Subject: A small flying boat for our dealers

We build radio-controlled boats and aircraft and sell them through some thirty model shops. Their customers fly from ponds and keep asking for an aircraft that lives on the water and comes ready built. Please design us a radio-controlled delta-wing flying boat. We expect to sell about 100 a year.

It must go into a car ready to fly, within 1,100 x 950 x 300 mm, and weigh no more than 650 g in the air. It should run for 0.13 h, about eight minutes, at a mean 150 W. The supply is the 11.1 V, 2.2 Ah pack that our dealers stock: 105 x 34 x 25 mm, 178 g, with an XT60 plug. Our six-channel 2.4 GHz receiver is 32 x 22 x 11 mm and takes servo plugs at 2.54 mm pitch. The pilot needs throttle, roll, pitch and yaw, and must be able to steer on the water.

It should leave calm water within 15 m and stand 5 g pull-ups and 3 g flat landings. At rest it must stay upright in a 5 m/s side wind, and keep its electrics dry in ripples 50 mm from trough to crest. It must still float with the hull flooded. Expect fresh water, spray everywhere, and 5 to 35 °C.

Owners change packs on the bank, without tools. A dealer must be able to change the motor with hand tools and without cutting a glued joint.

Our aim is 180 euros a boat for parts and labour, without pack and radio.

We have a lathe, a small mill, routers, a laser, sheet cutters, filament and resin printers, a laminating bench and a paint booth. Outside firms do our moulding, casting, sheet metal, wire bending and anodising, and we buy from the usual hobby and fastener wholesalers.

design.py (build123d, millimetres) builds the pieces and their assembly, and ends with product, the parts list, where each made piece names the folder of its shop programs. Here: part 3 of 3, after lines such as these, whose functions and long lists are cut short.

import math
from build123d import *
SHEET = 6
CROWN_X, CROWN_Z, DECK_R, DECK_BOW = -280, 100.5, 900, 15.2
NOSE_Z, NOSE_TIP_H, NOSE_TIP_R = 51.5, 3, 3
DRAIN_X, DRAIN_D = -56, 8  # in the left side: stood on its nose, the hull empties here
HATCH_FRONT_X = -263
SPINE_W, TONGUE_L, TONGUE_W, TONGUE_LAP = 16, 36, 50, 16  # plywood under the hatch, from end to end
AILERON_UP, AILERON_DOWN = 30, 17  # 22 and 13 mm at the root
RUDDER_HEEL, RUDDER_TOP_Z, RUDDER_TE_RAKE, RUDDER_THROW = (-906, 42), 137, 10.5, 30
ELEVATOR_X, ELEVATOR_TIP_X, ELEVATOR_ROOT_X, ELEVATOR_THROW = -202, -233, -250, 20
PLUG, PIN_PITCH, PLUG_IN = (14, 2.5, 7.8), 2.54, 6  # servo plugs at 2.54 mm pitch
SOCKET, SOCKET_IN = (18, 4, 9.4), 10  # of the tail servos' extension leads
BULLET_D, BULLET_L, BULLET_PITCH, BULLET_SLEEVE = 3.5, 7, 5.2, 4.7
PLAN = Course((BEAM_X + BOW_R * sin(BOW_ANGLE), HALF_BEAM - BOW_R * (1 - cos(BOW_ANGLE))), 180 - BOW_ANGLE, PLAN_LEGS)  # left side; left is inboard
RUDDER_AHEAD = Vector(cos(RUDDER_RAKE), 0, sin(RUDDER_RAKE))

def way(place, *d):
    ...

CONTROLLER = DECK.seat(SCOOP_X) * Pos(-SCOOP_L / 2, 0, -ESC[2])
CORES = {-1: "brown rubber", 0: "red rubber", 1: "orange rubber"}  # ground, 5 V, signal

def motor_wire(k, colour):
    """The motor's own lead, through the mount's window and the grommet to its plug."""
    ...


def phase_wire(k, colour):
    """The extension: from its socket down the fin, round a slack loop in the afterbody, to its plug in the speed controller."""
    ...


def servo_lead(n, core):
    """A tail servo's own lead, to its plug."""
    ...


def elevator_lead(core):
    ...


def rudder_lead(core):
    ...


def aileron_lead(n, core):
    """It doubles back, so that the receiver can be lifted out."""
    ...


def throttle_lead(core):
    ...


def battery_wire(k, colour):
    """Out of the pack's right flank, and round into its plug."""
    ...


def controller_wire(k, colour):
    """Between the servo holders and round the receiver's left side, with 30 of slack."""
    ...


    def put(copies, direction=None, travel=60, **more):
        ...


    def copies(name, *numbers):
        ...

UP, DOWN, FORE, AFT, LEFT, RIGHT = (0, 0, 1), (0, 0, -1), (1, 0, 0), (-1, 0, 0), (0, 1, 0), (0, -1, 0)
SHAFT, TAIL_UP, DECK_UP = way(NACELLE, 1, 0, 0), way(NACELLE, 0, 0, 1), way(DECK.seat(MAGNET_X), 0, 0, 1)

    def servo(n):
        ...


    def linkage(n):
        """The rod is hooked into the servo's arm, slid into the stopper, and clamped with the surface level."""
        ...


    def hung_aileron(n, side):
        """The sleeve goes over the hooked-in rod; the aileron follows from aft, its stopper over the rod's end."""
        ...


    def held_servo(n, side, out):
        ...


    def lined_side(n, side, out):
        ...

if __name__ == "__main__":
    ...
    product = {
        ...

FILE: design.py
        # 11.1 V rail: battery, 66 A at most -> XT60 -> speed controller, 30 A -> three 16 AWG extension leads -> bullet plugs in the nacelle -> motor, 22 A.
        # 5 V rail: the controller's regulator, 3 A -> throttle lead -> receiver -> four servo leads, 0.7 A each at stall; the tail's two have extension leads.
        # Each servo reads its own potentiometer; the controller senses the rotor from the windings.
        # There is no brake or stop button: the motor stops on loss of signal, overload or low cells, and the XT60 isolates all.
        # As on all such models there is no fuse: it would cut the radio and the servos with the motor.
        # The extension leads slide in the fin's channel, so their plugs can be drawn out at either end.
        "cables": [
            *[wire(k, colour) for wire in (battery_wire, controller_wire) for k, colour in ((1, "red rubber"), (-1, "black rubber"))],
            *[wire(k, colour) for wire in (motor_wire, phase_wire) for k, colour in ((-1, "black rubber"), (0, "yellow rubber"), (1, "red rubber"))],
            *[wire for core in CORES for wire in (aileron_lead(0, core), aileron_lead(1, core), servo_lead(2, core), servo_lead(3, core), elevator_lead(core), rudder_lead(core), throttle_lead(core))],
        ],
        # The five extension leads are laid in the fin's open channel before its left cheek goes on, and are led forward and plugged in before the bottoms close the hull.
        # The strap is laid through its slots with the tray and only closed last
        "order": [
            put("Wing-1"), put("Spar-1, Front spar-1, Battery tray-1", DOWN), put("Battery hook pad-1, Hook pad-1", UP),
            put("Forward bulkhead-1, Step bulkhead-1, Aft bulkhead-1", DOWN), put("Right hull side-1", RIGHT, 420), put("Left hull side-1", LEFT, 420),
            *held_servo(1, "Right", RIGHT), *held_servo(2, "Left", LEFT), put(copies("Aft side", 1, 2), UP),
            {"group": "fin", "steps": [put("Fin core-1"), put(copies("Arm strip", 1, 2), LEFT), put("Rudder hinge tape-1", RIGHT), put("Right fin cheek-1", RIGHT), put("Fin nose-1", LEFT), put(servo(4), LEFT),
                                       put("Servo plug-7", LEFT), put("Servo socket-2", path=[[SOCKET_IN + 1, 0, 0], [0, 60, 0]]), put("Left fin cheek-1", LEFT)]},
            put("@fin", UP, 150), put("Fin doubler-1", FORE, 90),
            put("Nacelle floor-1", SHAFT, 120), put(servo(3), RIGHT, 40), put("Servo socket-1", TAIL_UP), put("Servo plug-6", path=[list(-SHAFT * (SOCKET_IN + 1)), [0, 40, 0]]),
            put(copies("Motor socket", 1, 2, 3), TAIL_UP), *lined_side(1, "Right", RIGHT), *lined_side(2, "Left", LEFT),
            {"group": "tail", "steps": [put("Stabiliser-1"), put("Tail stiffener-1", -TAIL_UP), put("Elevator-1", -SHAFT), put("Elevator hinge tape-1", TAIL_UP), put("Control horn-3", -TAIL_UP), put("Upper fin-1", TAIL_UP)]},
            put("@tail", TAIL_UP),
            {"group": "motor", "steps": [put("Motor mount-1"), put("Grommet-1", -SHAFT), put("Motor base-1, Motor stator-1, Motor bell-1", SHAFT),
                                         put(copies("Motor screw", 1, 2), path=[list(-SHAFT * 7), list(-TAIL_UP * 9), list(-SHAFT * 50)]), put(copies("Motor screw", 3, 4), -SHAFT), put(copies("Motor plug", 4, 5, 6), -SHAFT)]},
            put("@motor", SHAFT), put(copies("Mount screw", 1, 2), RIGHT, 20), put(copies("Mount screw", 3, 4), LEFT, 20),
            {"group": "deck", "steps": [put("Deck-1"), put("Hatch sill-1", DOWN), put(copies("Magnet", 1, 2, 3, 4), DECK_UP)]},
            put("@deck", UP), put("Speed controller-1", way(CONTROLLER, 0, 0, 1)), put(copies("Motor plug", 1, 2, 3), path=[list(way(CONTROLLER, -BULLET_L - 1, 0, 0)), [0, 0, -80]]), put("Scoop-1", way(CONTROLLER, 0, 0, 1)),
            {"group": "receiver", "steps": [put("Receiver-1"), put("Loop pad-1", DOWN)]},
            put("@receiver", UP), *[put(f"Servo plug-{k}", path=[[-PLUG_IN - 1, 0, 0], [0, 0, 60]]) for k in (1, 2, 3, 4, 5)],
            put("Aft bottom-1", DOWN), put("Fore bottom-1", DOWN), put("Bottom cloth-1", DOWN), put("Nose block-1", FORE), put("Drain bung-1", -PLAN.wall(DRAIN_X, NOSE_Z).z_dir, 20),
            *hung_aileron(1, "Right"), *hung_aileron(2, "Left"), put("Rudder-1", -RUDDER_AHEAD), put("Control horn-4", LEFT), *linkage(3), *linkage(4),
            put("Right winglet-1", RIGHT), put("Left winglet-1", LEFT), put(copies("Tip float", 1, 2), DOWN),
            put("Propeller-1", SHAFT, 25), put("Propeller washer-1", SHAFT, 20), put("Propeller nut-1", SHAFT, 20),
            {"group": "battery", "steps": [put("Battery-1"), put("Battery loop pad-1", DOWN)]},
            put("@battery", UP), put("Battery strap-1", in_place="threaded"), put("Controller plug-1, Battery plug-1", UP),
            {"group": "hatch", "steps": [put("Hatch-1"), put("Hatch spine-1", DOWN), put(copies("Magnet", 5, 6, 7, 8), -DECK_UP), put("Hatch tab-1", AFT), put("Hatch seal-1", in_place="wound")]},
            put("@hatch", path=[[-TONGUE_LAP - 4, 0, 0], [0, 0, 60]], turn={"at": [HATCH_FRONT_X, 0, CROWN_Z - SHEET], "axis": LEFT, "angle": 20}),
        ],
        "show": [
            {"move": {"right aileron": AILERON_UP, "left aileron": -AILERON_DOWN, "propeller": 540}, "seconds": 1},
            {"move": {"right aileron": -AILERON_DOWN, "left aileron": AILERON_UP, "propeller": 1440}, "seconds": 1, "steady": True},
            {"move": {"right aileron": 0, "left aileron": 0, "elevator": ELEVATOR_THROW, "propeller": 2520}, "seconds": 1, "steady": True},
            {"move": {"elevator": -ELEVATOR_THROW, "rudder": RUDDER_THROW, "propeller": 3600}, "seconds": 1, "steady": True},
            {"move": {"elevator": 0, "rudder": -RUDDER_THROW, "propeller": 4680}, "seconds": 1, "steady": True},
            {"move": {"rudder": 0, "propeller": 5400}, "seconds": 1},
        ],
        "spec": {"grams": 570, "size": [980, 832, None], "volts": 11.1, "watts": 150, "run_hours": 0.13},
    }
